We're going to build our own six-axis arc welding robot, the arm itself, to go with the controller we already have. It's for small fabrication shops that weld brackets and frames in short runs. They buy through our dealers, who install it and look after it, so plan on 400 a year. It has to carry 6 kg at the tool flange and reach 1425 mm from the base's turning axis to the wrist centre. The three big axes should do 220 deg/s, the next two 430 and the last one 630. The base must turn 180 degrees either way. Repeatability of ±0.1 mm is enough for welding.

What it has to fit: four M16 anchors on a 300 mm square in a steel floor plate, and an ISO 9409-1-40-4-M6 tool flange. The controller drives six 200 V servo axes, 3.15 kW in all. The wire feeder is a bought box of about 6 kg, 215 x 180 x 165 mm, with four M6 threads at 60 x 85 underneath. The torch is a 350 A air-cooled one with a 44 mm clamping barrel. Wire feeds badly through long torch cables, so keep that cable to 1.25 m, and let the customer change it without opening the arm. Welding current must never get into the robot. It lives in spatter and grinding dust, so IP54.

Dealers turn up with hand tools and a 200 kg shop crane. Keep the whole thing, feeder and torch included, under 190 kg, and make sure any motor can be changed with the robot still bolted down. The arm without feeder, torch and controller should cost us no more than 12,000 euros to build. How you make it and who supplies what is up to you.

---

**What the reach and payload ask**

I number the joints J1 to J6 from the floor up. The reach splits into 170 mm from the J1 axis forward to the shoulder, 575 mm of lower arm, and a forearm 665 long whose line lies 140 above the elbow axis: 170 + 575 + √(665² + 140²) = 1425 mm.

The hard case is J2 with the arm stretched out level. The payload alone asks 6 × 9.81 × 1.35 = 79 N m, and the arm's own mass takes most of the rest. I estimate 398 N m in all. That settles the materials: cast iron for base and turret, where mass costs little, and aluminium for the links beyond the shoulder. An iron lower arm of the same shape would weigh 2.7 times as much, and J2 has no room for that.

**Where the feeder and its cable go**

A feeder on the turret would load J2 less. But from shoulder to wrist is 575 + 680 = 1255 mm in a straight line, so a 1.25 m cable can't follow the arm. The feeder therefore rides on the elbow, and a 1.1 m cable hangs in a loop beside the forearm. I estimate that downhand poses use 0.95 m of it.

The cable could run inside a hollow wrist. It is 36 mm thick, and the size 25 hollow unit on J4 has a 29 mm bore, so that unit would have to grow, and the solid J6 unit would need a bore too. A solid wrist with the cable outside is cheaper, and the customer changes the cable at the feeder's socket and the nut behind the torch.

The feeder stands on four insulators with separately moulded studs and inserts, and the torch is held on its insulating barrel. No metal in either mount joins the welding circuit to the arm.

**Six drives from few types**

J1 and J2 share a 1 kW servo; J5 and J6 share a 100 W servo and a size 17 strain wave unit. J3 has 750 W and J4 200 W, 3.15 kW together. Each motor has a brake and an absolute encoder.

- J1: 78/22 × 32.54 = 115:1, so 220 deg/s needs 4,230 rpm of the motor's 4,500.
- J2: 105:1. The motor's 4.8 N m gives 504 N m before losses; I rate the joint at 400, under the reducer's 412.
- J3: 108:1, rated 205 N m. Forearm, wrist and payload are about 18.5 kg; even all at the flange they ask 18.5 × 9.81 × 0.78 = 142 N m. The feeder and its bracket, 8.5 kg within 0.35 m of the axis, add 29 at most.
- J4: 1.5 by belt and 50 in the unit, rated 35 N m, at 5,375 rpm of 6,000.
- J5: 67:1, rated 16 N m. Payload at 0.1 m and 4.5 kg of wrist and torch at 0.15 m ask 12.5 N m.
- J6: 50:1, rated 12 N m. The torch, 1.33 kg at 0.16 m, asks 2 N m.

J1 to J3 use cycloidal reducers with their own main bearings, so the castings need no seats for main bearings. The J3 motor could sit at the shoulder and drive through a rod. That would save 3.2 × 9.81 × 0.575 = 18 N m on J2, but would add a linkage and cut into J3's 253 degrees of travel.

**Turning a full circle with cables inside**

A solid reducer with its motor on the J1 axis would leave the harness to wrap round the outside. I use a hollow reducer with the motor beside it. Thirteen cables rise through an acetal liner of 42 bore. They twist over 0.8 m, 225 degrees a metre, and the cable allows 360.

Two fixed stops can't allow 360 degrees of travel, because their own width uses some of it. So a pin under the turret swings a pivoted steel dog against one of two polyurethane buffers, at 182 degrees either way.

**A lower arm on one side**

One arm on the left leaves the other side free for the J2 and J3 motors. The price is twist: elbow, forearm, wrist and payload, 43.5 kg, hang about 0.14 m beside the beam, which makes 60 N m. An open channel is easy to cast but soft in torsion, so the beam is a closed box with 6 mm walls, cast round a core. The harness runs in a groove outside it, under a lid.

Nine M10 screws on a 90 mm circle hold it to J2. At the 1,029 N m peak each carries 1,029 / 0.045 / 9 = 2.5 kN by friction. At a coefficient of 0.15 that needs 17 kN of preload. Class 12.9 could give about 50, but the cast aluminium under the washers bears only about 30, so the tightening torque must be set for that.

**A wrist narrow enough for corners**

A 100 W motor is 95 mm long without its shaft, and the wrist barrel is 80 wide, so the motors can't sit on the J5 axis. They lie across the forearm, 160 and 255 mm behind it, with a belt under each side cover. One belt drives J5. The other turns a shaft on the J5 axis, a mitre gear pair and the J6 unit. J6 therefore turns a little with J5, and the controller corrects that.

**Making 400 a year**

The links are sand castings, machined only at fits and joints. Milling the lower arm from solid would start from over 30 kg of billet and couldn't close the box. Pattern cost suits this volume better than die tooling. Aluminium links are treated to T6, and hard washers spread the hub screws' load. Flat covers and motor plates are laser cut, because a changed hole then costs no tool. Shafts, pulleys and flanges are turned. Pilots centre the main joints and diamond pins clock them.

**Sealing, assembly and dealer service**

O-rings close the cycloidal reducers' joints, lip seals guard the J1 to J3 motors, and covers go on with liquid gasket. Bushes and glands are split, so the harness goes in with its plugs on.

Assembly runs from the floor up: base, J1 reducer and turret as one pedestal; J1 and J2 drives; lower arm; then elbow and forearm, each built on a bench. Harness, covers, feeder and torch follow.

The J1 motor lifts out with its pinion, whose 48 mm teeth pass the 50 mm seal. The J2 and J3 motors pull off sideways once a set screw is loosened through a plugged hole. J4 comes out through the elbow's top, after the feeder, and J5 and J6 from under the side covers. The brakes are in the motors, so the arm must be propped first. Four M10 eye bolt threads on the turret take the crane.

**Check against the brief**

- Reach 1425 mm: met.
- Payload 6 kg: not shown yet. J2's 398 of 400 N m is an estimate, to be summed from the pieces before release; above 400, the links must get lighter or the drive larger. Nothing can be added beyond the shoulder.
- Speeds: met on motor speed, with J2 at 3,850 of 4,500 rpm, J3 at 3,960 of 5,000, J5 at 4,778 and J6 at 5,322 of 6,000; acceleration under load to be tested. Lifting the stretched arm at full speed asks 398 × 3.84 = 1.5 kW of J2's 1 kW motor, so its torque curve must be checked first.
- Base travel: met, 180 degrees either way.
- Repeatability ±0.1 mm: to be tested. The J1 gear pair's 0.2 mm backlash alone gives 0.2 / 78 / 32.54 × 1,425 = 0.11 mm in total, about ±0.06. The reducers' lost motion has to be added to that.
- Anchors, tool flange, feeder and torch fits: met, with 18 mm holes on a 300 mm square, M6 on a 40 mm circle, M6 screws at 60 x 85 and a 44 mm clamp.
- 200 V and 3.15 kW: met.
- Torch cable: met, 1.1 m and outside the arm.
- Welding current kept out: met by layout; insulation to be tested.
- IP54: to be tested.
- Under 190 kg: open. The pieces add up to about 172 kg, over my 157 kg budget, and cables and grease must fit in the 18 kg left; to be weighed.
- Motors changed in place: met by layout, with the arm propped.
- 12,000 euros: not costed; drives, castings, machining and assembly are still to be priced. Sand castings, shared drives and the solid wrist serve it.

Some limits rest on the controller alone: the feeder's bracket meets the turret when the forearm rises, so while it is fitted the controller must hold J3 to 85 degrees up with the lower arm upright, and to less as that leans back. The wrist has no hard stops, and only the controller keeps a stretched arm off the floor. Please confirm that yours can hold such limits; if not, the bracket must be reshaped and stops added.

I also give up 20 degrees of J2's travel to the rear, which ends at 70. A buffer 25 mm high would allow 90, but would stop full reach only up to about 85 deg/s; beyond that the arm would strike the harness plate, and 220 deg/s brings (220 / 85)² = 6.7 times the energy. So the rear buffer is 50 mm high, the same as J1's, which takes 480 J when squeezed by 23 mm. I estimate the stretched arm at 35 kg m² about J2, which makes 35 × 3.84² / 2 = 258 J. The drive adds about 90, and the arm's weight 398 × 0.24 = 96 as it sinks 14 degrees: 444 J in all. That is too near 480 for estimated masses, so the squeeze and the gap left to the harness plate must be worked out from the final ones. The buffer stands in a wide, shallow pocket, where it has room to bulge, and a cast leg carries its load down to the turret's deck.

design.py (build123d, millimetres) builds the pieces and their assembly, and ends with product, the parts list, where each made piece names the folder of its shop programs. Its other words: bodies: what moves as one, the first standing still; joins: how the copies of a body hold; joints: a tree, each at 0 in the pose drawn; stops: copies that meet at the end of a range; couples: gears, screws, belts and cables; followers: pushed along until they touch; cables: drawn only; order: each copy with the way it comes from, and how far; show: about six seconds of the product at work; stands: false if it is held, hung or bolted down; mounted: what a wall, door or bench holds; pushed: stays until it is moved on; yearly: how many are made in a year; spec: the ratings, loads, sizes and flows of such a product; drives: what moves each axis; tools: tool points with their payload. Part 1 of 5:

FILE: design.py
"""Six-axis arc welding robot, 6 kg at 1425 reach, with its wire feeder and torch.

Each link is drawn in its own frame: X forward, Y to the robot's left, Z up."""

import math
from bisect import bisect
from itertools import accumulate
from typing import NamedTuple

from build123d import *


X, Y, Z = Vector(1, 0, 0), Vector(0, 1, 0), Vector(0, 0, 1)

# ---------------------------------------------------------------- shop standards
DRAFT = 1.5
BLEND = 4  # where two forms of a casting meet
LEAD_IN = 0.5
SLIP = 0.04  # off a spigot, for a located sliding fit
SNUG = 0.03  # off a key
EASY = 0.1  # off a milled and anodised tenon or tongue
TIGHT = 0.06  # on a shaft that is pressed in
RUN = 0.08  # off a journal that turns
WIDE_SLIP = 0.12  # off a spigot over 150 across
K7, K5, M5, G6 = 0.01, 0.006, 0.014, 0.01  # off the seat of a bearing's outer ring, on that of its inner ring (light and firm), and the play of a ring that slides
RUBBER_OVER = 0.25  # on a seal or bush that is pressed in, and off a seal's lip
PITCH = {3: 0.5, 4: 0.7, 5: 0.8, 6: 1, 8: 1.25, 10: 1.5}
CLEAR = {3: 3.4, 4: 4.5, 5: 5.5, 6: 6.6, 8: 9, 10: 11}
CAP_HEAD = {3: (5.5, 2.5), 4: (7, 3), 5: (8.5, 4), 6: (10, 5), 8: (13, 6), 10: (16, 8)}  # ISO 4762: across, key
COUNTERBORE = {3: 6.2, 4: 8, 5: 10, 6: 11, 8: 15, 10: 18}
WASHER_D, WASHER_THICK = {8: 15, 10: 18}, 1.6  # ISO 7092
DOWEL_LONG, DOWEL_OVER = {3: 8, 4: 10, 6: 14, 8: 24}, 0.01  # the shank is m6
DOWEL_UNDER, DOWEL_LAND, DOWEL_RELIEF = 0.02, 0.2, 30  # the diamond head: off its diameter, its lands' share of that, and the angle of its flanks
CORD, GROOVE_WIDE, GROOVE_DEEP = 2, 2.7, 1.6  # O-rings


class Holes(NamedTuple):
    """A pattern of holes in a face, whose normal points out of the metal."""
    face: Plane
    spots: list
    d: float
    depth: float
    kind: str = "through"  # through, blind, tap, tap through, ream, ream blind (to its floor), ream through
    sink: float = 0  # depth of a counterbore
    sink_d: float = 0
    fine: float = 0  # pitch of a fine thread
    proud: float = 0  # how far cast metal stands above the face

    @property
    def pitch(self):
        return self.fine or PITCH[self.d]

    @property
    def places(self):
        return [self.face.location * Pos(u, v) for u, v in self.spots]


class Seat(NamedTuple):
    """A stepped bore: (diameter, depth from the face) for each step; fits are the steps that take a lead-in."""
    face: Plane
    steps: list
    fits: tuple = ()


class Key(NamedTuple):
    """A DIN 6885 key: its shaft, its width and height, how far it stands proud, and the keyway's depth in the hub."""
    shaft: float
    wide: float
    proud: float
    deep: float

    @property
    def top(self):
        return self.shaft / 2 + self.proud

    @property
    def keyway(self):
        return self.shaft / 2 + self.deep


class Servo(NamedTuple):
    frame: float
    corner: float
    bolt_circle: float
    bolt: int
    pilot: float
    pilot_long: float
    flange: float
    stator: float
    brake: float
    encoder: float
    key: Key
    shaft_long: float
    plug: float
    sealed: bool = False  # its flange has a groove for an O-ring

    @property
    def shaft(self):
        return self.key.shaft


class Cycloidal(NamedTuple):
    """Heights are measured from the case's mounting face toward the output."""
    flange_d: float
    flange: float
    pilot: float
    back: float
    front: float
    output_d: float
    output: float
    case_circle: float
    case_bolt: int
    case_bolts: int
    output_circle: float
    output_bolt: int
    spread: float
    bore: float


def face(at, out, along=X):
    return Plane(at, x_dir=along, z_dir=out)


def behind(plane, depth=0):
    """The far side of a wall of that depth."""
    return face(plane.origin - plane.z_dir * depth, -plane.z_dir, plane.x_dir)


def polar(radius, angle):
    return radius * math.cos(math.radians(angle)), radius * math.sin(math.radians(angle))


def ring(circle, count, start=0):
    return [polar(circle / 2, start + 360 * k / count) for k in range(count)]


def triples(circle, spread):
    """Three groups of three, between a cycloidal reducer's cranks."""
    return [polar(circle / 2, 120 * k + spread * j) for k in range(3) for j in (-1, 0, 1)]


def grid(us, vs):
    return [(u, v) for u in us for v in vs]


MIDDLE = [(0, 0)]


def from_behind(spots):
    """A pattern as the mating face has it."""
    return [(u, -v) for u, v in spots]


def far_mouths(holes):
    """A pattern of through holes, from the wall's other side."""
    return holes._replace(face=behind(holes.face, holes.depth), spots=from_behind(holes.spots))


def radial(centre, radius, angle, plane=Plane.XZ):
    """The face at that angle on a round wall, whose axis is normal to the plane."""
    out = plane.x_dir.rotate(Axis((0, 0, 0), plane.z_dir), angle)
    return face(Vector(centre) + out * radius, out, plane.z_dir)


def zero_hole(plane):
    """One lies on each side of every joint; the mastering gauge's two pins enter them when the axis is at zero."""
    return Holes(plane, MIDDLE, 3, 3, "ream blind", proud=1)


# ---------------------------------------------------------------- axes and pose
SHOULDER_X, SHOULDER_Z = 170, 450
ARM_LONG = 575
ELBOW_RISE = 140
FOREARM_LONG = 665
FLANGE_X = 100
POSE = {"J1": 0, "J2": -37, "J3": 65, "J4": 100, "J5": 23, "J6": -3}  # from the upright arm and level forearm
TRAVEL = {"J1": (-180, 180), "J2": (-70, 155), "J3": (-170, 83), "J4": (-180, 180), "J5": (-135, 135), "J6": (-360, 360)}

BASE = Rot(0, 0, 180)
TURRET = BASE * Rot(0, 0, POSE["J1"])
ARM = TURRET * Pos(SHOULDER_X, 0, SHOULDER_Z) * Rot(0, POSE["J2"], 0)
ELBOW = ARM * Pos(0, 0, ARM_LONG) * Rot(0, POSE["J3"], 0)
FOREARM = ELBOW * Pos(FOREARM_LONG, 0, ELBOW_RISE) * Rot(POSE["J4"], 0, 0)
WRIST = FOREARM * Rot(0, POSE["J5"], 0)
TOOL = WRIST * Pos(FLANGE_X, 0, 0) * Rot(POSE["J6"], 0, 0)

# ---------------------------------------------------------------- bought drives
KEY_22, KEY_19, KEY_11, KEY_8, KEY_J4 = Key(22, 6, 2.5, 2.8), Key(19, 6, 2.5, 2.8), Key(11, 4, 1.5, 1.8), Key(8, 3, 1.2, 1.4), Key(38, 4, 1.5, 1.8)  # every shaft of 8 has the 100 W servo's key
SERVO_1000 = Servo(130, 165, 145, 8, 110, 6, 12, 100, 40, 40, KEY_22, 45, 16, sealed=True)
SERVO_750 = Servo(80, 104, 90, 5, 70, 3, 8, 85, 35, 28, KEY_19, 35, 16, sealed=True)
SERVO_200 = Servo(60, 80, 70, 4, 50, 3, 8, 55, 35, 25, KEY_11, 30, 8)
SERVO_100 = Servo(40, 53, 46, 3, 30, 2.5, 5, 47, 30, 18, KEY_8, 17, 8)
DISC_COUPLING_D, DISC_HUB, DISC_PACK = 56, 20, 4
CYCLO_J1 = Cycloidal(222, 24, 182, 14, 50, 150, 60, 204, 10, 8, 118, 10, 25, 57)
CYCLO_J2 = Cycloidal(159, 20, 133, 22, 26, 118, 40, 145, 6, 16, 90, 10, 26, 30)
CYCLO_J3 = Cycloidal(133, 18, 113, 21, 23, 94, 39, 123, 5, 16, 74, 8, 26, 24)
PIN_RING, ROLLER_RING = 3, (2, 12, 18)  # how far a cycloidal case's pin ring stands in between its main bearings; a crossed roller ring: high, from, to
SUN_STUB = 32, 30  # how far the keyed stubs of J2 and J3 stand out behind their cases
GEAR_MODULE, PINION_TEETH, WHEEL_TEETH = 2, 22, 78
PINION_BACKLASH, WHEEL_BACKLASH = 0.16, 0.04  # off each tooth; together they outlast the seats' play and the pinion's growth in hardening
GEAR_CENTRES = GEAR_MODULE * (PINION_TEETH + WHEEL_TEETH) / 2
WHEEL_Z, WHEEL_WIDE, WHEEL_HUB = 261, 16, 68
J4_CASE_D, J4_CASE, J4_CASE_CIRCLE, J4_OUT_D, J4_OUT, J4_OUT_CIRCLE = 110, 22, 102, 85, 40, 77  # hollow strain wave unit, size 25
J4_INPUT_D, J4_BORE, J4_INPUT = KEY_J4.shaft, 29, 34
WAVE_FLANGE_D, WAVE_FLANGE, WAVE_CIRCLE, WAVE_BODY_D, WAVE_BODY = 79, 4, 71, 63, 22  # flat strain wave unit, size 17
WAVE_OUT_D, WAVE_OUT, WAVE_OUT_CIRCLE, WAVE_SPIGOT_D, WAVE_SPIGOT, WAVE_SHAFT_D, WAVE_SHAFT = 50, 24, 34, 48, 1.5, KEY_8.shaft, 14
WAVE_OUT_SPOTS, WAVE_DOWEL_SPOT = ring(WAVE_OUT_CIRCLE, 8, 22.5), ring(WAVE_OUT_CIRCLE, 1, 135)
MITRE_TEETH, MITRE_PITCH_R, MITRE_FACE, MITRE_BACK, MITRE_HUB, MITRE_BORE, MITRE_SCREW_AT = 25, 12.5, 5.3, 23, 20, KEY_8.shaft, 18.5  # module 1
BEARING_6800, BEARING_6802, BEARING_6805 = (10, 19, 5, 12.9), (15, 24, 5, 17.9), (25, 37, 7, 28.8)  # bore, outside, width, inner ring
BEARING_6002, BEARING_6909, BEARING_6813 = (15, 32, 9, 20.4), (45, 68, 12, 52), (65, 85, 10, 71.5)
RACEWAY = 0.4  # deep
SEAL_TUBE, SEAL_J1, SEAL_J2, SEAL_J3, SEAL_J4 = (55, 70, 8), (50, 65, 8), (40, 55, 8), (32, 45, 7), (95, 110, 8)  # DIN 3760
SEAL_J5, SEAL_CROSS, PINION_CAP = (28, 40, 7), (12, 20, 5), (30, 5)  # the cap shuts the pinion's bore and keyway
PLUG_D, PLUG_PITCH, PLUG_LONG = 10, 1, 8  # DIN 906 grease plug
DRAIN_D, DRAIN_PITCH, DRAIN_LONG = 14, 1.5, 10  # DIN 906
GLAND_D, GLAND_PITCH, GLAND_THREAD, GLAND_LONG, GLAND_BORE, GLAND_HEX = 25, 1.5, 8, 25, 10, 29  # split, and its hole passes a motor's plug
GLAND_INSERT_D, GLAND_CABLES = 16, (7, 7, 9, 9, 7, 9, 5)  # a slit rubber insert grips each gland's cable
# Cable bushes grip the harness behind the connector plate and at both ends of its sleeve: (u, v, diameter) for each motor's power and encoder cable, and last the torch switch's
BASE_LANES = [(*at, d) for at, d in zip(ring(26, 6) + ring(34, 6, 30) + MIDDLE, (9, 7) * 3 + (5,) * 7)]
SLEEVE_LANES = (-8, 5, 9), (-8, -5, 7), (0, 3, 5), (0, -3, 5), (6, -6, 5), (6, 0, 5), (6, 6, 5), (0, 9, 5), (0, -9, 5)
BUSH_LONG, BASE_BUSH_D = 12, 50
COUPLER_D, COUPLER_LONG, COUPLER_ENDS = 12, 44, 0.84  # its ends are that share of its locking ring's diameter
COUPLER_BUSH_D, COUPLER_LANES = 40, [(u, v, COUPLER_ENDS * COUPLER_D - RUBBER_OVER) for u, v in grid((-8, 8), (-8, 8))]
WRIST_BUSH_D, WRIST_LANES = 24, [(u, v, 5) for u, v in grid((-4, 4), (-4, 4))]
BUFFER_STUD = 10, 10  # thread, length
MAIN_BUFFER, ELBOW_BUFFER = (50, 50), (40, 32)  # polyurethane: across, high

# ---------------------------------------------------------------- base
BASE_R, BASE_TOP, BASE_WALL = 161, 238, 8
FOOT, FOOT_R, FOOT_THICK, FOOT_PAD = 340, 168, 22, 76
ANCHOR_SQUARE, JACK_APART = 300, (240, 310)  # the jacking holes lie clear of the spot faces and the stop's anvils
BOX_BACK, BOX_WIDE, BOX_HIGH, BOX_FRAME = -240, 226, 114, 12
BOX_WINDOW = 184, 18, 96  # wide, from, to
DECK_UNDER, DECK_TOP, DECK_PAD_UNDER, DECK_PAD_TOP, DECK_PAD_D = 167, 180, 162, 184, 168
J1_Z = 240  # the face on which the turret sits
J1_FOOT_Z = J1_Z - CYCLO_J1.output
TUBE_D, TUBE_BORE, TUBE_COLLAR, TUBE_COLLAR_D, TUBE_FROM, TUBE_TO = SEAL_TUBE[0], 50, 3, 59, 166, 304
LINER_BORE, LINER_BELL, LINER_LOW_BELL, LINER_RIM_D = 42, 5, 3, 54
FOOT_TOP = face((0, 0, FOOT_THICK), Z)
ANCHORS = Holes(FOOT_TOP, grid(*[(-ANCHOR_SQUARE / 2, ANCHOR_SQUARE / 2)] * 2), 18, FOOT_THICK, sink=2, sink_d=34)  # spot-faced for ISO 7089 M16 washers
JACKS = Holes(FOOT_TOP, grid(*[(-s / 2, s / 2) for s in JACK_APART]), 10, FOOT_THICK, "tap through")
FOOT_DOWELS = Holes(behind(FOOT_TOP, FOOT_THICK), grid([ANCHOR_SQUARE / 2], (-120, 120)), 10, FOOT_THICK, "ream through")
CARRIER_SEAT = Seat(face((0, 0, DECK_PAD_TOP), Z), [(CYCLO_J1.output_d, DECK_PAD_TOP - J1_FOOT_Z), (TUBE_COLLAR_D + 1, DECK_PAD_TOP - J1_FOOT_Z + TUBE_COLLAR), (TUBE_D, DECK_PAD_TOP - DECK_PAD_UNDER)], (CYCLO_J1.output_d, TUBE_D))
DECK_UNDERSIDE = face((0, 0, DECK_PAD_UNDER), -Z)
CARRIER_HOLES = Holes(DECK_UNDERSIDE, triples(CYCLO_J1.output_circle, CYCLO_J1.spread), CLEAR[10], J1_FOOT_Z - DECK_PAD_UNDER, sink=2, sink_d=COUNTERBORE[10])
CARRIER_DOWEL = Holes(DECK_UNDERSIDE, ring(CYCLO_J1.output_circle, 1, 180), 8, J1_FOOT_Z - DECK_PAD_UNDER, "ream through")
# J1's old grease drops into a rib under the deck, and leaves by a plug in the outer wall
DRAIN_ANGLE, DRAIN_R, DRAIN_Z, DRAIN_MOUTH_R, DRAIN_RIB = -60, 38, 168, 156, 26
DRAIN_DROP = Holes(face((0, 0, J1_FOOT_Z), Z), [polar(DRAIN_R, DRAIN_ANGLE)], 8, J1_FOOT_Z - DRAIN_Z, "blind")
J1_DRAIN = Holes(radial((0, 0, DRAIN_Z), DRAIN_MOUTH_R, DRAIN_ANGLE, Plane.XY), MIDDLE, DRAIN_D, DRAIN_LONG + 3, "tap", fine=DRAIN_PITCH, proud=1)
DRAIN_WAY = Holes(J1_DRAIN.face, MIDDLE, DRAIN_D - DRAIN_PITCH, DRAIN_MOUTH_R - DRAIN_R + 3, "blind")
BASE_ZERO = zero_hole(radial((0, 0, BASE_TOP - 10), 155, 265, Plane.XY))
# The J1 stop: a pin under the turret's back swings a dog on the base's front over, until that meets a buffer at 182 degrees either way.
# 480 J, with the drive's own inertia, squeeze the buffer by 23 at about 50 kN
DOG_X, DOG_Z, DOG_THICK, DOG_PLAY, DOG_SWING = 164, 48, 25, 0.5, 11
DOG_EYE_R, DOG_WAIST, DOG_LONG, DOG_FINGER, DOG_REACH = 22, 72, 186, 14, 44  # swung over, its flank stands upright at that reach
DOG_MIDDLE = DOG_X + DOG_PLAY + DOG_THICK / 2
PIVOT_D, PIVOT_SHANK, PIVOT_HEAD, PIVOT_BOSS_D = 25, (20, 30), (34, 5), 50  # shank and head: across, long
DOG_FACE = face((DOG_X, 0, DOG_Z), X, Z)
DOG_PIVOT = Holes(DOG_FACE, MIDDLE, *PIVOT_SHANK, "ream through")
ANVIL_Y, ANVIL_Z, ANVIL_HIGH, ANVIL_BAND = DOG_REACH + MAIN_BUFFER[1], 145, 70, 12  # each buffer stands on a cast anvil, and a band inside the wall ties the two
ANVIL = [(80, ANVIL_Y), (204, ANVIL_Y, 2), (204, 110, 6), (130, 136, 20), (80, 128)]
J1_STOPS = [Holes(face((DOG_MIDDLE, side * ANVIL_Y, ANVIL_Z), -side * Y), MIDDLE, BUFFER_STUD[0], BUFFER_STUD[1] + 3, "tap") for side in (1, -1)]
BOX_FACE = face((BOX_BACK, 0, 0), -X, -Y)
BOX_SCREWS = Holes(BOX_FACE, grid((-100, 0, 100), (10, 104)), 5, 8, "tap")
PANEL_WIDE, PANEL_FROM, PANEL_TO, PANEL_THICK = 216, 2, 112, 4
# Bulkhead housings of size 10 B for power and 6 B for signals, so that neither plug fits the other's: where, length, between the screws
SOCKETS = ((-47, 77), 73, 83), ((53, 77), 60, 70)
SOCKET_WIDE, SOCKET_FLANGE, SOCKET_HOOD, SOCKET_INSERT, SOCKET_RIM, SOCKET_BOLTS = 43, 4, 26, 20, 4, 32
BOARD_SIZE, BOARD_SPOT, BOARD_HOLES, BOARD_PLUG, STANDOFF = (130, 30, 1.6), (-8, 35), grid((-60, 60), (-10, 10)), (44, -4), 12
# The board stands outside the connector plate under its own cover, so the cell is changed with the 200 V wiring shut in
CELL_COVER_AT, CELL_COVER, CELL_COVER_WALL, CELL_COVER_EARS = (0, BOARD_SPOT[1]), (156, 38, 42), 2, (182, 16, 2.5)
CELL_LEAD_AT, CELL_LEAD_HOLE, LEAD_D = (66, BOARD_SPOT[1] + BOARD_PLUG[1]), 8, 3
CELL_PLUS, CELL_PEGS, CELL_PEG_D = (2, 0), [(-0.75, -6), (-47.25, 6)], 2.65  # an AA cell's holder
PANEL_OUT = BOX_FACE.offset(PANEL_THICK)
SOCKET_SCREWS = Holes(PANEL_OUT, [(u + a * apart / 2, v + b * SOCKET_BOLTS / 2) for (u, v), _, apart in SOCKETS for a, b in grid((-1, 1), (-1, 1))], 4, PANEL_THICK, "tap through")
CELL_COVER_SCREWS = Holes(PANEL_OUT, grid((-84, 84), [CELL_COVER_AT[1]]), 4, PANEL_THICK, "tap through")
STANDOFF_SPOTS = [(BOARD_SPOT[0] + u, BOARD_SPOT[1] + v) for u, v in BOARD_HOLES]
EARTH_SCREW = Holes(PANEL_OUT, [(6, 84)], 5, PANEL_THICK, "tap through")
EARTH_BOSS = -210, -188, 62, 82, 40  # x from, to, y from, to, top; bare of paint on its face
BASE_EARTH = Holes(face((EARTH_BOSS[0], 72, 30), -X, -Y), MIDDLE, 5, 13, "tap")
# From the grip plate the harness loops through the base, so that it twists over 0.8 m
GRIP_AT, GRIP_SIZE, GRIP_THICK, GRIP_POST, GRIP_STUD = (0, 57), (100, 66), 10, 80, 6
GRIP_POSTS = Holes(PANEL_OUT, grid((-40, 40), [35]), 5, PANEL_THICK, "tap through")
LUG_THICK, LUG_REACH, LUG_BARREL = 1, 9, 12

# ---------------------------------------------------------------- turret
TURRET_WALL = 7
SKIRT_R, SKIRT_STEP, SKIRT_UPPER_R, SKIRT_TOP, SKIRT_CROWN = 155, 288, 150, 303, 4
DRUM_R, DRUM_DRAFT, DRUM_LEFT, DRUM_RIGHT = 94, 1.1, 88, -183
PEDESTAL = [(296, 0, 146), (400, 50, 139)]  # height, how far forward, radius
LEDGE_Z, LEDGE_BACK, NECK_BACK = 385, 0, 84
NECK = [(NECK_BACK, 330, 10), (120, 330, 10), (165, 400, 10), (165, 550, 10), (NECK_BACK, 550, 16)]
NECK_LEFT, NECK_RIGHT = 48, 88
NECK_SOLID = 112, 200, 490, 560  # x from, to, z from, to
HOOD = [(-190, 290, 10), (125, 290, 10), (125, 541, 10), (80, 541, 40), (-190, 408, 26)]
HOOD_LEFT, HOOD_RIGHT = 54, 20
TRUNK = [(-194, 292, 10), (50, 292, 10), (50, 392, 12), (-194, 392, 12)]
TRUNK_LEFT, TRUNK_RIGHT, TRUNK_FLOOR = 95, 28, 302
SHELF = [(-234, 284, 6), (-80, 284, 6), (-80, 301, 6), (-234, 301, 6)]
SHELF_LEFT, SHELF_RIGHT = 99, 24
HATCH_Y, HATCH_AT, HATCH_SIZE, HATCH_WINDOW, HATCH_THICK = 100, (-114, 344), (140, 70), (108, 52), 4
J1_MOTOR_Z, J1_MOTOR_ANGLE, J1_PAD = 312, 262, 66
J1_MOTOR_AT = Vector(*polar(GEAR_CENTRES, J1_MOTOR_ANGLE), J1_MOTOR_Z)
J1_PAD_OUT, J1_PAD_IN, J1_PAD_UNDER = 162, 32, 268
GEAR_ROOM_R, GEAR_ROOM_TOP, SEAT_RING_R, PINION_BOSS_R = 87, 284, 116, 38
J2_MOTOR_Y, J2_WALL_Y, J2_COLLAR_Y, DRUM_ROOM_R, J2_PAD_R = -95, -70, 60, 84, 80
# A web close behind the J2 reducer carries the input shaft's bearing and seal; the drum beyond it is dry, and opens into the neck
J2_WEB_FROM, J2_WEB_TO, J2_BOSS_Y, J2_BOSS_R, DRUM_WINDOW = 38, 47, 22, 42, (56, 40)
STOP_LUG_BACK, STOP_LUG_HALF, STOP_RIB = -212, 34, 10  # it holds the J1 stop pin
STOP_PIN_SHANK, STOP_PIN_LONG, STOP_PIN_TIP = (30, 40), 34, 22  # its cone leans as the dog does
STOP_PIN_SEAT = Seat(face((-DOG_MIDDLE, 0, J1_Z), -Z), [(STOP_PIN_SHANK[0], STOP_PIN_SHANK[1] + 2)], (STOP_PIN_SHANK[0],))
# A horn on the skirt carries the buffer that the lower arm meets at 156 degrees forward; it gives 21 before metal meets
HORN_AT, HORN_LEAN, HORN_FACE, HORN_LEFT, HORN_ROOT, HORN_RIBS = (138, 121, 264), 18, 29, 148, (50, 246), (25, 55)
HORN_OUT, HORN_UP = (radial(HORN_AT, 0, angle).z_dir for angle in (HORN_LEAN, HORN_LEAN + 90))
HORN_DRAFT = math.tan(math.radians(DRUM_DRAFT))
HORN_SEAT = face(HORN_AT, HORN_OUT + Y * HORN_DRAFT, HORN_UP)
J2_FRONT_STOP = Holes(HORN_SEAT, MIDDLE, BUFFER_STUD[0], BUFFER_STUD[1] + 3, "tap")
CENTRE_BEARING_Z, CENTRE_BOSS_R = 280, 52  # the centre gear's upper bearing
TOWARD_PINION = Vector(*polar(1, J1_MOTOR_ANGLE))
J1_SEAT = Seat(face((0, 0, J1_Z), -Z, TOWARD_PINION), [(CYCLO_J1.pilot, CYCLO_J1.back + 1)], (CYCLO_J1.pilot,))
J1_CASE_SCREWS = Holes(J1_SEAT.face, ring(CYCLO_J1.case_circle, CYCLO_J1.case_bolts, 22.5), 10, 19, "tap")
TUBE_SEAT = Seat(face((0, 0, CENTRE_BEARING_Z), -Z), [(BEARING_6813[1] + G6, BEARING_6813[2] + 0.5), (BEARING_6813[1] - 5, BEARING_6813[2] + 1.5), (SEAL_TUBE[1], BEARING_6813[2] + SEAL_TUBE[2] + 2),
                                                      (TUBE_D + 3, TUBE_TO + LINER_BELL + 1 - CENTRE_BEARING_Z)], (BEARING_6813[1] + G6, SEAL_TUBE[1]))
J1_MOTOR_SEAT = Seat(face(J1_MOTOR_AT, Z), [(SERVO_1000.pilot, 7), (SEAL_J1[1], 17), (56, 56)], (SERVO_1000.pilot, SEAL_J1[1]))
J1_MOTOR_SCREWS = Holes(J1_MOTOR_SEAT.face, ring(SERVO_1000.bolt_circle, 4, 45), 8, 15, "tap")
J2_SEAT = Seat(face((SHOULDER_X, DRUM_LEFT, SHOULDER_Z), Y), [(CYCLO_J2.pilot, DRUM_LEFT - J2_COLLAR_Y)], (CYCLO_J2.pilot,))
J2_CASE_SCREWS = Holes(J2_SEAT.face, ring(CYCLO_J2.case_circle, CYCLO_J2.case_bolts), 6, 12, "tap")
J2_WEB_SEAT = Seat(face((SHOULDER_X, J2_WEB_TO, SHOULDER_Z), Y), [(BEARING_6909[1] + G6, 13), (SEAL_J2[1], 22), (46, J2_WEB_TO - J2_BOSS_Y + 1)], (BEARING_6909[1] + G6, SEAL_J2[1]))
J2_MOTOR_SEAT = Seat(face((SHOULDER_X, J2_MOTOR_Y, SHOULDER_Z), -Y, -X), [(SERVO_1000.pilot, 7), (DISC_COUPLING_D + 4, J2_WALL_Y - J2_MOTOR_Y)], (SERVO_1000.pilot,))
J2_MOTOR_SCREWS = Holes(J2_MOTOR_SEAT.face, ring(SERVO_1000.bolt_circle, 4, 45), 8, 15, "tap")
HATCH_FACE = face((HATCH_AT[0], HATCH_Y, HATCH_AT[1]), Y)
HATCH_SCREWS = Holes(HATCH_FACE, grid((-61, 61), (-28, 28)), 5, 8, "tap")
TURRET_GLANDS = Holes(face((0, -TRUNK_RIGHT, 0), -Y), grid((-162, -124), (324, 362)), GLAND_D, TURRET_WALL, "tap through", fine=GLAND_PITCH)
J1_FILL = Holes(face((J1_MOTOR_AT.X, -J1_PAD_OUT, GEAR_ROOM_TOP), -Y), MIDDLE, PLUG_D, 36, "tap through", fine=PLUG_PITCH)
# Four eye bolts, two on the neck and two on the deck, stand round the robot's centre of mass
NECK_EYES = Holes(face((0, 0, NECK[-1][1]), Z), grid([124], (-66, 28)), 10, 20, "tap", sink=2.5, sink_d=26)
DECK_EYES = Holes(face((0, 0, SKIRT_TOP + 1), Z), [(-105, -80), (-35, 124)], 10, 20, "tap through", proud=1)
SHELF_HOLE = DECK_EYES._replace(spots=[(-216, 45)])  # holds the casting on the mill
BUFFER_SUNK, BUFFER_BOSS, BUFFER_LEG = 12, (92, 32), 40  # J2's back buffer stands in a shallow pocket with room to bulge, on a solid boss with a leg down to the deck
BUFFER_POCKET = Seat(face((38, 104, TRUNK[-1][1]), Z), [(MAIN_BUFFER[0] + 28, BUFFER_SUNK)])
J2_STOP = J2_FRONT_STOP._replace(face=BUFFER_POCKET.face.offset(-BUFFER_SUNK))
CLIP_SCREW = Holes(radial((TRUNK[0][0], 0, 360), 0, 180 + DRAFT, Plane.XY), [(0, -12)], 6, TURRET_WALL, "tap through")
SUPPLY_D, HOSE_D, CLIP_WIDE, CLIP_WALL, CLIP_REACH = 22, 7, 20, 2, 36  # a lined clip holds the feeder's supply cable and gas hose
TURRET_ZEROS = zero_hole(BASE_ZERO.face.shift_origin(BASE_ZERO.face.origin + Z * 22)), zero_hole(radial((SHOULDER_X, DRUM_LEFT - 7, SHOULDER_Z), DRUM_R - 1.5, -34))
PINION_TOP, PINION_HUB, PINION_NECK, PINION_NECK_D, PINION_WIDE = 8, 10, 17, 38, 19  # down from the motor's face
PINION_LONG = PINION_HUB + PINION_NECK + PINION_WIDE
# A disc coupling takes up what the J2 motor's seat lies out of line with the input shaft's bearing; heights are from the motor's face
DISC_COUPLING_Z, J2_SHAFT_Z, J3_SHAFT_Z = SERVO_1000.shaft_long - DISC_HUB, SERVO_1000.shaft_long + DISC_PACK, 5
J2_SHAFT_LONG, J2_SHAFT_D, J2_SHAFT_COLLAR_D, J2_SHAFT_SCREW_AT, J2_KEY_LONG = 108, 32, 50, 100, 16
J3_SHAFT_LONG, J3_SHAFT_SCREWS_AT, J3_MOTOR_SOCKET = 76, (22, 66), 32  # a web parts the motor's socket from the sun gear's
SUN_SOCKET, SOCKET_RELIEF = 30, (7.5, 4)  # a keyway runs out in a groove that is so much wider, and so long
J2_KEY_HOLE = Holes(radial((SHOULDER_X, J2_MOTOR_Y + J2_SHAFT_Z + DISC_HUB / 2, SHOULDER_Z), DRUM_R - 1.5, -50), MIDDLE, PLUG_D, 9, "tap through", fine=PLUG_PITCH, proud=1)
J2_KEY = J2_KEY_HOLE.face.z_dir  # the way by which a key reaches the coupling's second set screw
J2_FILL, J2_VENT = (J2_KEY_HOLE._replace(face=radial((SHOULDER_X, (J2_WEB_TO + J2_COLLAR_Y) / 2, SHOULDER_Z), DRUM_R - 1.5, angle), depth=30) for angle in (-70, 80))

# ---------------------------------------------------------------- lower arm
ARM_PARTING, ARM_SIDE_DRAFT, ARM_EDGE, ARM_WALL = 120, 3, 4, 6
HUB_R = 66, 60
BEAM_HALF = 57, 41
HUB_INSIDE, HUB_FACE, HUB_FLOOR = (116, 110), 168, 150
BEAM_FACE, BEAM_INSIDE = 182, (94, 104)
LUG_Y, LUG_FROM, LUG_TO = 76, 102, 126
# On each side a buffer stands in a notch under the J3 hub, on a seat that an ear widens. The elbow's lug brings 72 J, which squeeze it by 12 at about 15 kN
STOP_R, STOP_Y, EAR_ANGLE, EAR_BACK = 98, 125, 45, 38  # the seats lie square to that angle from the arm, and so far behind it
EAR_SEAT, EAR_Y, EAR_THICK, EAR_STOCK = (-29, 22), (BEAM_INSIDE[1], 148), 30, 2  # along the seat from its buffer's axis; y from, to, clear of the elbow's harness fitting
NOTCH_HIGH, NOTCH_CORNER = 38, 8.5
EAR_SEATS = [face(Vector(0, STOP_Y, ARM_LONG) + out * STOP_R - ahead * EAR_BACK, ahead, out)
             for side in (1, -1) for c, s in [polar(1, EAR_ANGLE)] for out, ahead in [(Vector(side * s, 0, -c), Vector(side * c, 0, s))]]
J3_STOPS = [J2_STOP._replace(face=seat) for seat in EAR_SEATS]
RIDGE_WIDE, RIDGE_HIGH = 18, 8  # along the top of the J3 hub
ARM_SIDE = [(HUB_INSIDE[0], -80), (HUB_INSIDE[0], LUG_FROM - 4, 5), (LUG_Y, LUG_FROM, 3), (LUG_Y, LUG_TO, 3), (BEAM_INSIDE[0], LUG_TO + 3, 5), (BEAM_INSIDE[1], 410, 200),
            (BEAM_INSIDE[1], 490, 6), (HUB_INSIDE[1], 497, 6), (HUB_INSIDE[1], 650), (220, 650), (220, -80)]
ARM_CROWN = [(0, -80), (HUB_FACE, -80), (HUB_FACE, 100, 200), (BEAM_FACE, 200, 200), (BEAM_FACE, 420, 150), (HUB_FACE, 505, 120), (HUB_FACE, 650), (0, 650)]
RECESS_R, RECESS_TIP = (55, 47), (140, 24)
DUCT_Y, DUCT_HALF, DUCT_FROM, DUCT_TO, DUCT_ENDS = 208, 35, 205, 425, (140, 480)
GROOVE_Y, GROOVE_HALF, GROOVE_TO = 158, 21, 500
ARM_ROOM, CORE_HOLES, CORE_HOLE_D, CORE_PRINT = (140, 460), (200, 305, 410), 28, 50  # the beam is a closed box; its core stands on three prints through the inner wall
J2_OUT_Y, J3_SEAT_Y = DRUM_LEFT + CYCLO_J2.output, 85
J3_OUT_Y = J3_SEAT_Y + CYCLO_J3.output
ARM_SEATS = [Seat(face((0, y, z), -Y, Z), [(unit.output_d, out - y)], (unit.output_d,)) for y, z, unit, out in zip(HUB_INSIDE, (0, ARM_LONG), (CYCLO_J2, CYCLO_J3), (J2_OUT_Y, J3_OUT_Y))]
HUB_SCREWS = [Holes(face((0, HUB_FLOOR, z), Y, Z), triples(unit.output_circle, unit.spread), CLEAR[unit.output_bolt], HUB_FLOOR - out, sink=sink, sink_d=WASHER_D[unit.output_bolt] + 0.5, proud=1)
              for z, unit, out, sink in zip((0, ARM_LONG), (CYCLO_J2, CYCLO_J3), (J2_OUT_Y, J3_OUT_Y), (7, 9))]
HUB_DRAINS = [Holes(holes.face, MIDDLE, PLUG_D, holes.depth, "tap through", fine=PLUG_PITCH) for holes in HUB_SCREWS]
HUB_DOWELS = [Holes(holes.face, ring(unit.output_circle, 1, 180), 8, holes.depth, "ream through") for holes, unit in zip(HUB_SCREWS, (CYCLO_J2, CYCLO_J3))]
ARM_ZEROS = zero_hole(radial((0, ARM_PARTING + 4, 0), HUB_R[0], -34)), zero_hole(radial((0, ARM_PARTING + 4, ARM_LONG), HUB_R[1] + RIDGE_HIGH, 90))
LID_SCREWS = Holes(face((0, DUCT_Y, 0), Y, Z), grid((222, 315, 408), (-28.5, 28.5)), 4, 9, "tap")
LID_WIDE, LID_THICK, LID_RADIUS, LID_FLARES = 80, 3, 3, ((88, 19), (80, 28))  # length and angle of the lower and the upper flare
SLEEVE_D, SLEEVE_Y, SLEEVE_CLAMPS, SLEEVE_CLAMP_LONG = 38, 183, (240, 390), 24

# ---------------------------------------------------------------- elbow
ELBOW_BACK, NOSE_X, ELBOW_TOP = -118, 172, 215
ELBOW_ROWS = [(ELBOW_BACK, 66, 221, 62, 110, 6), (0, 66, 221, 62, 110, 6), (95, 68, 221, 62, 110, 6), (122, 72, 218, 62, 105, 5), (148, 76, 207, 62, 76, 2.8), (163, 78, 202, 62, 63, 2), (NOSE_X, 78, 202, 62, 62, 2)]  # x, under, top, left, right, fullness
ELBOW_SECTIONS = 48  # the short nose keeps its full wall round the J4 seal
ELBOW_ROOM = [(-106, 73, 202, 55, 103, 6), (0, 73, 202, 55, 103, 6), (70, 74, 201, 55, 103, 6), (95, 75, 196, 55, 103, 6), (116, 78, 195, 54, 99, 5)]
WEB_R, WEB_LEFT, WEB_RIGHT, WEB_CORNERS = 76, 56, 17, [(166, 124), (-113, 124), (-113, 80)]
WEB_ROOM = [(-78, 22, 8), (88, 22, 8), (110, 58, 8), (110, 104, 8), (-100, 104, 8), (-100, 78, 8)]
J3_BOSS_R, J3_ROOM_R, J3_RING_R, J3_MOTOR_Y, J3_PAD_R = 72, 53, 64, -20, 54
J3_SUMP_R, J3_SUMP_TOP, J3_SUMP_WIDE = 64, 10, 44  # the gear room is cored wider below, for an even wall
J3_LUG_ANGLE, J3_LUG_TOP, J3_LUG = 45, 142, (75, 120, 16)  # the stop lug, at its root: from and to along its ray, and half its width
J3_LUG_FOOT, J3_FOOT_TOP, J3_FOOT_DRAFT = (50, 130, 31), 82, 22  # a flared foot ties it to the reducer's boss and the wall
J3_LUG_ROOT = face((0, WEB_LEFT - 6, 0), Y, radial((0, 0, 0), 0, J3_LUG_ANGLE).z_dir)
PORT_AT, PORT_Y, PORT_BOSS_R, PORT_D = (70, 142), 64, 32, 34
FITTING_BOLTS, FITTING_FLANGE, FITTING_R, FITTING_HIGH, FITTING_LONG, FITTING_ANGLE = ring(52, 3, 60), 4, 19, 19, 30, 205
FITTING_BORE, FITTING_BUSH = 30, 17  # its spigot holds the cable bush behind the wall, which leaves the cables room to bend
TOP_OPENING, LEDGE_POCKET, LEDGE_DEEP = (-78, 90, -72, 30), (70, 114, -72, -14), 10  # x from, to, y from, to
BACK_OPENING, BACK_AT, BACK_COVER, BACK_THICK = (104, 78), (-22, 138), (144, 116), 3
TOP_PLATE, TOP_THICK = (-112, 118, -91, 49), 8
J4_SEAT_X = 130
J3_SEAT = Seat(face((0, J3_SEAT_Y, 0), Y), [(CYCLO_J3.pilot, CYCLO_J3.back + 2)], (CYCLO_J3.pilot,))
J3_CASE_SCREWS = Holes(J3_SEAT.face, ring(CYCLO_J3.case_circle, CYCLO_J3.case_bolts), 5, 14, "tap")
J3_MOTOR_SEAT = Seat(face((0, J3_MOTOR_Y, 0), -Y, -X), [(SERVO_750.pilot, 4), (SEAL_J3[1], 15), (38, -J3_MOTOR_Y)], (SERVO_750.pilot, SEAL_J3[1]))
J3_MOTOR_SCREWS = Holes(J3_MOTOR_SEAT.face, ring(SERVO_750.bolt_circle, 4, 45), 5, 14, "tap")
J3_FILL = Holes(face((0, J3_MOTOR_Y + J3_SHAFT_Z + J3_SHAFT_SCREWS_AT[0], -WEB_R), -Z), MIDDLE, PLUG_D, WEB_R - J3_SUMP_R, "tap through", fine=PLUG_PITCH)
J3_VENT = J3_FILL._replace(face=radial((0, J3_FILL.face.origin.Y, 0), WEB_R, 205))  # on top while the forearm hangs down
ELBOW_ZEROS = zero_hole(radial((0, J3_SEAT_Y - 6, 0), J3_BOSS_R - 1, 90)), zero_hole(face((NOSE_X - 5, 0, ELBOW_ROWS[-1][2]), Z))
PORT = Seat(face((PORT_AT[0], PORT_Y, PORT_AT[1]), Y, Vector(polar(1, FITTING_ANGLE)[0], 0, polar(1, FITTING_ANGLE)[1])), [(PORT_D, 18)])
PORT_SCREWS = Holes(PORT.face, FITTING_BOLTS, 4, 14, "tap through")
J4_SEAT = Seat(face((NOSE_X, 0, ELBOW_RISE), X, Y), [(J4_CASE_D, NOSE_X - J4_SEAT_X), (76, NOSE_X - ELBOW_ROOM[-1][0])], (J4_CASE_D,))
J4_CASE_SCREWS = Holes(J4_SEAT.face.offset(J4_SEAT_X - NOSE_X), ring(J4_CASE_CIRCLE, 12, 15), 4, 10, "tap")
TOP_FACE = face((0, 0, ELBOW_TOP), Z)
TOP_SCREWS = Holes(TOP_FACE, grid((-100, 0, 80), (-82, 40)), 5, 9, "tap")
BRACKET_SCREWS = Holes(TOP_FACE.offset(-LEDGE_DEEP), grid([102], (-56, -32)), 5, 13, "tap through")
BACK_FACE = face((ELBOW_BACK, *BACK_AT), -X, -Y)
BACK_SCREWS = Holes(BACK_FACE, grid((-61, 61), (-44, 44)), 5, 8.5, "tap")
AIR_PORT = Holes(BACK_FACE, [(-62, -26)], PLUG_D, ELBOW_ROOM[0][0] - ELBOW_BACK, "tap through", fine=PLUG_PITCH)  # for a user's air line, and capped
AIR_HEX, AIR_NECK, AIR_CAP = (14, 6), 12, (20, 15, 25)  # across and high; across; across, from and to
ELBOW_GLANDS = Holes(face((0, -ELBOW_ROWS[0][4], 0), -Y), [(-86, 121), (-53, 140), (-86, 159)], GLAND_D, 7.5, "tap through", fine=GLAND_PITCH, proud=1)
HATCH_PORT = face((-143, HATCH_Y + HATCH_THICK, HATCH_AT[1]), Y, Vector(polar(1, -70)[0], 0, polar(1, -70)[1]))
HATCH_PORT_SCREWS = Holes(HATCH_PORT, FITTING_BOLTS, 4, HATCH_THICK, "tap through")

# ---------------------------------------------------------------- belts (5M) and J4
BELT_PITCH, BELT_LINE, BELT_BACK, BELT_TOOTH = 5, 0.57, 1.7, 3.05
TOOTH_GAP, TOOTH_DEEP, TOOTH_TIP_R = 3.3, 2.15, 0.5  # ISO 13050 H5M groove: a round root that flares into round tips
J4_TEETH, J5_TEETH, J6_TEETH = (24, 36), (18, 24), (18, 18)
J4_CENTRES, J5_CENTRES, J6_CENTRES = 66.8, 160, 255  # belts 285, 425 and 600 long
J4_MOTOR_X, J4_BELT_X, J4_PULLEY_WIDE, J4_BELT_WIDE, J4_HUB = 78, 96, 14, 12, 9  # the belt goes on through the gap of 6 ahead of the motor's pulley
RIM, RIM_PROUD = 1.5, 2.5
BRACKET_THICK, BRACKET_TIP = 4, 111
BRACKET_EDGE = [(-99, 108, 5), (-35, 108, 5), (-35, 165), (-20, 180)], [(-64, 194), (-99, 172, 5)]  # y, z up to the bend on each side
SLOT_PLAY = 4
RING_D, RING_FROM, RING_FACE, RING_BACK, RING_CIRCLE, RING_PILOT, RING_PILOT_DEEP = 122, 173, 186, 160, 108, 60, 4
GUARD_D, GUARD_BORE, GUARD_COLLAR_D, GUARD_COLLAR, GUARD_BACK = 27, 23, 54, 3, 88  # the forearm's spigot traps the collar
RING_TOP = face((0, 0, RING_FACE - RING_BACK), Z)
RING_OUT_SCREWS = Holes(RING_TOP, ring(J4_OUT_CIRCLE, 12, 15), CLEAR[4], RING_FACE - J4_SEAT_X - J4_OUT, sink=5, sink_d=COUNTERBORE[4])
RING_FOREARM_SCREWS = Holes(RING_TOP, ring(RING_CIRCLE, 8, 22.5), 5, 9, "tap")
RING_OUT_DOWEL = Holes(RING_TOP, ring(J4_OUT_CIRCLE, 1), 4, RING_OUT_SCREWS.depth, "ream through")
RING_FOREARM_DOWEL = Holes(RING_TOP, ring(RING_CIRCLE, 1), 4, 6, "ream")
# The four wrist cables part in the elbow, for a change of the belt or the forearm. One bush in a web holds their couplers, and a second the cables;
# from there they run free through J4 to a third, in a web across the forearm
CABLE_WEB, ELBOW_WEB_X, ELBOW_WEB, FORE_WEB_X, FORE_WEB_HALF = 8, -78, (-26, 60, 94, 182), -340, 20  # thick; each one's back; y from, to, z from, to
WEB_SEATS = [Seat(face((ELBOW_WEB_X, 0, z), -X, Y), [(d, CABLE_WEB)]) for d, z in ((COUPLER_BUSH_D, 120), (WRIST_BUSH_D, 164))]
FORE_WEB_HOLE = Holes(face((FORE_WEB_X, 0, 0), -X, Y), MIDDLE, WRIST_BUSH_D, CABLE_WEB)

# ---------------------------------------------------------------- forearm and wrist
ROOT_X = RING_FACE - FOREARM_LONG
ROOT_THICK, ROOT_COLLAR, NECK_R, NECK_ROOM_R, ROOT_BORE = 10, 3, 46, 40, 48
NECK_ROWS = [(x, -half, half, half, half, n) for x, half, n in ((ROOT_X + 5, NECK_R, 2), (-405, NECK_R, 2), (-368, NECK_R, 2.4), (-342, 46.5, 3.4), (-315, 46.5, 4.5))]
FORE_BACK, FORE_HALF, FORE_HIGH, CHEEK_R, FORE_CORNER = -345, 50, 47.5, 45, 22
GAP_HALF, GAP_BACK, GAP_CORNER = 41, -84, 11
SCOOP_HALF, SCOOP = 37, [(-208, 50), (-197, 41.5, 10), (-168, 41, 80), (GAP_BACK, 24), (-60, 19), (-60, 60), (-208, 60)]
FORE_ROOM_HALF, FORE_ROOM = 43, [(-339, 41.5, 14), (-209, 40, 10), (-199, 36, 10), (-168, 35.5, 60), (GAP_BACK - 7, 19.5, 6)]
FORE_WINDOW = -306, -128, 24
PAD_X, PAD_SIZE, PAD_CORNER, PAD_HIGH = -262, (92, 80), 18, 51
PAD_RIM, PAD_PANEL = 7, 1.5  # a panel is sunk in each pad
FORK_LUGS = (38, 51, 6, 6), (-20, 24, 0, 47.5)  # on the left cheek: x from, to, how far up and down
COVER_HIGH, COVER_WALL, COVER_DRAFT, COVER_EDGE, COVER_RAMP, COVER_BOSS_R, COVER_SEAT = 23, 3.5, 7, 7, (-280, 9), 7, 9

PLATE_SIZE, PLATE_THICK, PLATE_SLOTS = (56, 70), 3, grid((-18, 18), (-29, 29))
PULLEY_Y, PULLEY_BOSS, PULLEY_WIDE, WRIST_BELT_WIDE = FORE_HALF + 6, 0.5, 10, 9
PULLEY_LONG = PULLEY_BOSS + PULLEY_WIDE + RIM
SIDES = [face((0, FORE_HALF, 0), Y), face((0, -FORE_HALF, 0), -Y)]
CHEEK_SEATS = [Seat(side, [(WAVE_BODY_D, FORE_HALF - GAP_HALF)], (WAVE_BODY_D,)) for side in SIDES]
CHEEK_SCREWS = [Holes(side, ring(WAVE_CIRCLE, 6), 3, FORE_HALF - GAP_HALF, "tap through") for side in SIDES]
COVER_SPOTS = grid((-52, -208, -316), (-35, 35))
COVER_SCREWS = [Holes(side, COVER_SPOTS, 4, FORE_HALF - GAP_HALF, "tap through") for side in SIDES]
COVER_HOLES = Holes(face((0, 0, COVER_SEAT + 1), Z), COVER_SPOTS, CLEAR[4], COVER_SEAT + 1, sink=1, sink_d=COUNTERBORE[4], proud=COVER_HIGH - COVER_SEAT)
WRIST_MOTORS = [side.shift_origin(side.origin - X * centres) for side, centres in zip(SIDES, (J5_CENTRES, J6_CENTRES))]
PLATE_SCREWS = [Holes(plane, PLATE_SLOTS, 4, FORE_HALF - FORE_ROOM_HALF, "tap through") for plane in WRIST_MOTORS]
ROOT_FACE = face((ROOT_X, 0, 0), -X, Y)
ROOT_HOLES = Holes(behind(ROOT_FACE, ROOT_THICK), RING_FOREARM_SCREWS.spots, CLEAR[5], ROOT_THICK)
ROOT_DOWEL = RING_FOREARM_DOWEL._replace(face=ROOT_FACE, kind="ream blind")
BARREL_R, BARREL_HALF, WRIST_NOSE_D, WRIST_NOSE_X, WRIST_BORE = 40.5, 40, WAVE_FLANGE_D, 56, 42
J5_OUT_Y, J5_WALL_Y, TRUNNION_Y = FORE_HALF - WAVE_OUT, 17, -28
J6_BEARING_X, J6_FLOAT, MITRE_SHIM = 29, 0.5, (8, 14, 0.5)  # the shim is chosen to set the mitre gears' play
J5_SEAT = Seat(face((0, BARREL_HALF, 0), Y), [(WAVE_BODY_D + 2, BARREL_HALF - J5_OUT_Y - 1.5), (WAVE_OUT_D, BARREL_HALF - J5_OUT_Y), (24, BARREL_HALF - J5_WALL_Y)], (WAVE_OUT_D,))
TRUNNION_SEAT = Seat(face((0, -BARREL_HALF, 0), -Y), [(WAVE_BODY_D + 2, BARREL_HALF + TRUNNION_Y), (WRIST_BORE, BARREL_HALF + J5_WALL_Y)], (WRIST_BORE,))
J5_OUT_HOLES = Holes(face((0, J5_WALL_Y, 0), -Y), WAVE_OUT_SPOTS, CLEAR[3], J5_OUT_Y - J5_WALL_Y, sink=3, sink_d=COUNTERBORE[3])
J5_OUT_DOWEL = Holes(face((0, J5_OUT_Y, 0), Y), from_behind(WAVE_DOWEL_SPOT), 3, 5, "ream")
TRUNNION_SCREWS = Holes(face((0, TRUNNION_Y, 0), -Y), ring(49, 4, 45), 3, 8, "tap")
J6_SEAT = Seat(face((WRIST_NOSE_X, 0, 0), X, Y), [(WAVE_SPIGOT_D, 10), (BEARING_6002[1] + G6, WRIST_NOSE_X - J6_BEARING_X + J6_FLOAT), (28, WRIST_NOSE_X - 15)], (WAVE_SPIGOT_D, BEARING_6002[1] + G6))
J6_CASE_SCREWS = Holes(J6_SEAT.face, ring(WAVE_CIRCLE, 6), 3, 9, "tap")
WRIST_PORTS = [Holes(radial((0, 0, 0), BARREL_R, angle), MIDDLE, PLUG_D, BARREL_R - WRIST_BORE / 2 + 1, "tap through", fine=PLUG_PITCH) for angle in (90, 180)]  # the mitre gears' grease, in and out
FOREARM_ZEROS = zero_hole(face((ROOT_X + ROOT_THICK / 2, 0, RING_D / 2), Z)), zero_hole(face((0, -(GAP_HALF + FORE_HALF) / 2, CHEEK_R), Z))
WRIST_ZEROS = zero_hole(face((0, 5 - BARREL_HALF, BARREL_R), Z)), zero_hole(face((WRIST_NOSE_X - 5, 0, WRIST_NOSE_D / 2), Z))
TRUNNION_SPIGOT, TRUNNION_FLANGE, TRUNNION_FLANGE_D = 4, 5, 55.5
SUPPORT_Y, CAP_INSIDE, SUPPORT_FLOAT = -46.5, -39, 1  # the support bearing's inner face, and its cap's; its inner ring slides that far on the trunnion
CROSS_FLOAT, WRIST_KEY_LONG = 0.1, 8  # the cross shaft's end play, in which both its bearings' outer rings slide
NOSE_CAP_LONG, NOSE_CAP_SINK = 22, 3.5
J6_OUT_X = WRIST_NOSE_X + WAVE_FLANGE + WAVE_OUT
SHAFT_TIP, J6_SOCKET_D, J6_SOCKET_END = 10.5, 20, 53
ISO_RIM, ISO_RECESS, ISO_CIRCLE, ISO_STEP, ISO_RECESS_DEEP, FLANGE_DISC = 50, 25, 40, 8, 6, 58  # ISO 9409-1-40-4-M6
FLANGE_FACE = face((0, 0, 0), Z)
TOOL_SCREWS = Holes(FLANGE_FACE, ring(ISO_CIRCLE, 4), 6, 10, "tap")
TOOL_DOWEL = Holes(FLANGE_FACE, [polar(ISO_CIRCLE / 2, 45)], 6, 8, "ream")
FLANGE_HOLES = Holes(FLANGE_FACE, WAVE_OUT_SPOTS, CLEAR[3], FLANGE_X - J6_OUT_X, sink=6, sink_d=COUNTERBORE[3])
FLANGE_DOWEL = Holes(FLANGE_FACE, WAVE_DOWEL_SPOT, 3, FLANGE_HOLES.depth, "ream through")
FLANGE_ZERO = zero_hole(face((0, FLANGE_DISC / 2, -ISO_STEP - 4), Y))

# ---------------------------------------------------------------- torch and feeder
TORCH_ARM_THICK, TORCH_ARM_HUB_R, TORCH_ARM_WIDE, TORCH_ARM_LONG, TORCH_SPIGOT, TORCH_SLANT = 16, 22, 34, 88, 4, 15
TORCH_ARM_HEEL = -8  # the centre of its round end
RAIL_FROM, RAIL_TO, RAIL_WIDE, RAIL_THICK, TONGUE_WIDE, TONGUE_HIGH = -16, 100, 34, 10, 14, 8
TENON_WIDE, TENON_HIGH, TENON_RELIEF = 14, 3, 0.5  # the arm's end sits in a groove across the rail
CLAMP_FROM, CLAMP_LONG, CLAMP_R, TORCH_Y, TORCH_D, CLAMP_SLIT, CLAMP_LUG = 32, 34, 31, 72, 44, 2, (24, 45)
RAIL_PLANE = face((TORCH_ARM_THICK / 2, TORCH_ARM_LONG, 0), Z, (*polar(1, -TORCH_SLANT), 0))  # in the tool's frame
RAIL = TOOL * RAIL_PLANE.location
TORCH_ARM_HOLES = Holes(face((TORCH_ARM_THICK, 0, 0), X, Y), ring(ISO_CIRCLE, 2), CLEAR[6], TORCH_ARM_THICK, sink=8, sink_d=COUNTERBORE[6])
TORCH_ARM_DOWEL = Holes(face((0, 0, 0), -X, Y), [polar(ISO_CIRCLE / 2, -45)], 6, 8, "ream")
RAIL_SPOTS = grid([0], (-11.5, 11.5))
RAIL_SCREWS = Holes(face(RAIL_PLANE.origin, RAIL_PLANE.y_dir, RAIL_PLANE.x_dir).offset(TENON_HIGH), RAIL_SPOTS, 5, 15, "tap")
RAIL_HOLES = Holes(face((0, RAIL_THICK, 0), Y), RAIL_SPOTS, CLEAR[5], RAIL_THICK)
CLAMP_SPOTS = grid((CLAMP_FROM + 8, CLAMP_FROM + CLAMP_LONG - 8), [0])
RAIL_CLAMP_HOLES = Holes(face((0, RAIL_THICK + TONGUE_HIGH, 0), Y), CLAMP_SPOTS, CLEAR[6], RAIL_THICK + TONGUE_HIGH)
CLAMP_SCREWS = Holes(face((0, RAIL_THICK + TONGUE_HIGH + 0.5, 0), -Y), CLAMP_SPOTS, 6, 14, "tap")
PINCH_AT = CLAMP_FROM + CLAMP_LONG / 2, TORCH_Y + 36
PINCH_HOLE = Holes(face((*PINCH_AT, CLAMP_LUG[0] / 2), Z), MIDDLE, CLEAR[6], CLAMP_LUG[0] / 2, sink=3, sink_d=COUNTERBORE[6], proud=1)  # a counterbore seats the head beside the lug's blend
PINCH_THREAD = Holes(face((*PINCH_AT, -CLAMP_LUG[0] / 2), -Z), MIDDLE, 6, CLAMP_LUG[0] / 2, "tap through")
TORCH_BACK, TORCH_BOOT, TORCH_FRONT, TORCH_BOOT_D = -45, 135, 185, 62
TORCH_CORE_D, INSULATOR_FROM, INSULATOR_COLLAR, TORCH_KEY = 38, 20, 3, (5, 2, 15)  # its key: wide, proud, long
NECK_D, NECK_STRAIGHT, NECK_BEND_R, NECK_BEND, NOZZLE_FROM, NOZZLE_TO, NOZZLE_D, WIRE_TIP = 20, 237, 150, 25, 28, 88, 17, 103
FEEDER_Z, FEEDER_TOP, FEEDER_FRONT, FEEDER_BACK, FEEDER_WALL = 258, 420, -18, -230, 4
FEEDER_END = [(-105, FEEDER_Z, 6), (72, FEEDER_Z, 3), (72, 398, 6), (42, FEEDER_TOP, 10), (-62, FEEDER_TOP, 14), (-105, 386, 10)]
DOOR_THICK, DOOR_HINGE_Y, DOOR_HINGES, KNUCKLE, DOOR_WINDOW, DOOR_LATCH = 3, 4, (-70, -190), 16, (-198, -30, 296, 362), (-130, 290)
WIRE_LINE, FEED_ROLLS, FEED_ROLL_D = (10, 312), (-150, -100), 30
FEEDER_PLATE_THICK, FEEDER_PLATE_RADIUS, FEEDER_PLATE_SIDES, FEEDER_PLATE_FRONT = 10, 16, (-55, 75), 33
FEEDER_PLATE_LEGS = [(278, 0), (214, 17), (108, 61), (74, 99)]  # length, and how far each leg has turned down
POST_D, POST_INSERT, POST_SPOTS = 25, 12, grid((-85, 15), (-40, 20))
POST_HIGH = FEEDER_Z - FEEDER_PLATE_THICK - ELBOW_TOP - TOP_THICK
POST_SCREWS = Holes(TOP_FACE.offset(TOP_THICK), POST_SPOTS, 6, TOP_THICK, "tap through")
FEEDER_SCREWS = Holes(face((0, 0, FEEDER_Z), -Z), grid((-140, -200), (-50, 35)), 6, 12, "tap")
TAIL_HOLES = 22, grid([0], (-3, 46))  # from the tail's end, and across it
HOSE_HOLE = 14, 70  # across, and how far above the last bend
EURO_THREAD = 33, 2, 12  # the torch socket: across, pitch, length


# ================================================================ features that the pieces share
def outline(corners):
    """A flat shape from its corners (u, v) or (u, v, radius)."""
    shape = Face(Wire.make_polygon([(u, v, 0) for u, v, *_ in corners]))
    for u, v, *radius in corners:
        if radius:
            shape = shape.fillet_2d(radius[0], [shape.vertices().sort_by_distance((u, v, 0))[0]])
    return shape if shape.normal_at().Z > 0 else -shape


def both_sides(corners):
    """The corners of an outline that is symmetric about the u axis, from those on one side."""
    return [*corners, *((u, -v, *radius) for u, v, *radius in corners[::-1])]


def oblong(u0, u1, v0, v1, radius=0):
    return outline([(u, v, radius) if radius else (u, v) for u, v in ((u0, v0), (u1, v0), (u1, v1), (u0, v1))])


def centred(size, radius=0, at=(0, 0)):
    return oblong(at[0] - size[0] / 2, at[0] + size[0] / 2, at[1] - size[1] / 2, at[1] + size[1] / 2, radius)


def disc(radius, at=(0, 0)):
    return Face(Wire.make_circle(radius, Plane((*at, 0))))


def inset(shape, wall):
    return Face(shape.outer_wire().offset_2d(-wall)) if wall else shape


def wrapped(r0, r1, apart):
    """Two circles on the u axis, and the tangents between them."""
    angle = math.degrees(math.acos((r0 - r1) / apart))
    (a, b), (c, d) = polar(r0, angle), polar(r1, angle)
    shape = Face(Wire([Edge.make_three_point_arc((a, b), (-r0, 0), (a, -b)), Edge.make_line((a, -b), (apart + c, -d)),
                       Edge.make_three_point_arc((apart + c, -d), (apart + r1, 0), (apart + c, d)), Edge.make_line((apart + c, d), (a, b))]))
    return shape if shape.normal_at().Z > 0 else -shape


def drafted(shape, parting, ahead, back=0, edges=(0, 0), draft=DRAFT):
    """An outline on the parting plane, drawn out with draft to each side, its far edges rounded."""
    flat = parting * shape
    with BuildPart() as block:
        for length, way, radius in ((ahead, parting.z_dir, edges[0]), (back, -parting.z_dir, edges[1])):
            if length:
                extrude(flat if flat.normal_at().dot(way) > 0 else -flat, length, taper=draft)
                if radius:
                    fillet(block.faces().sort_by(Axis(parting.origin, way))[-1].edges(), radius)
    return block.part
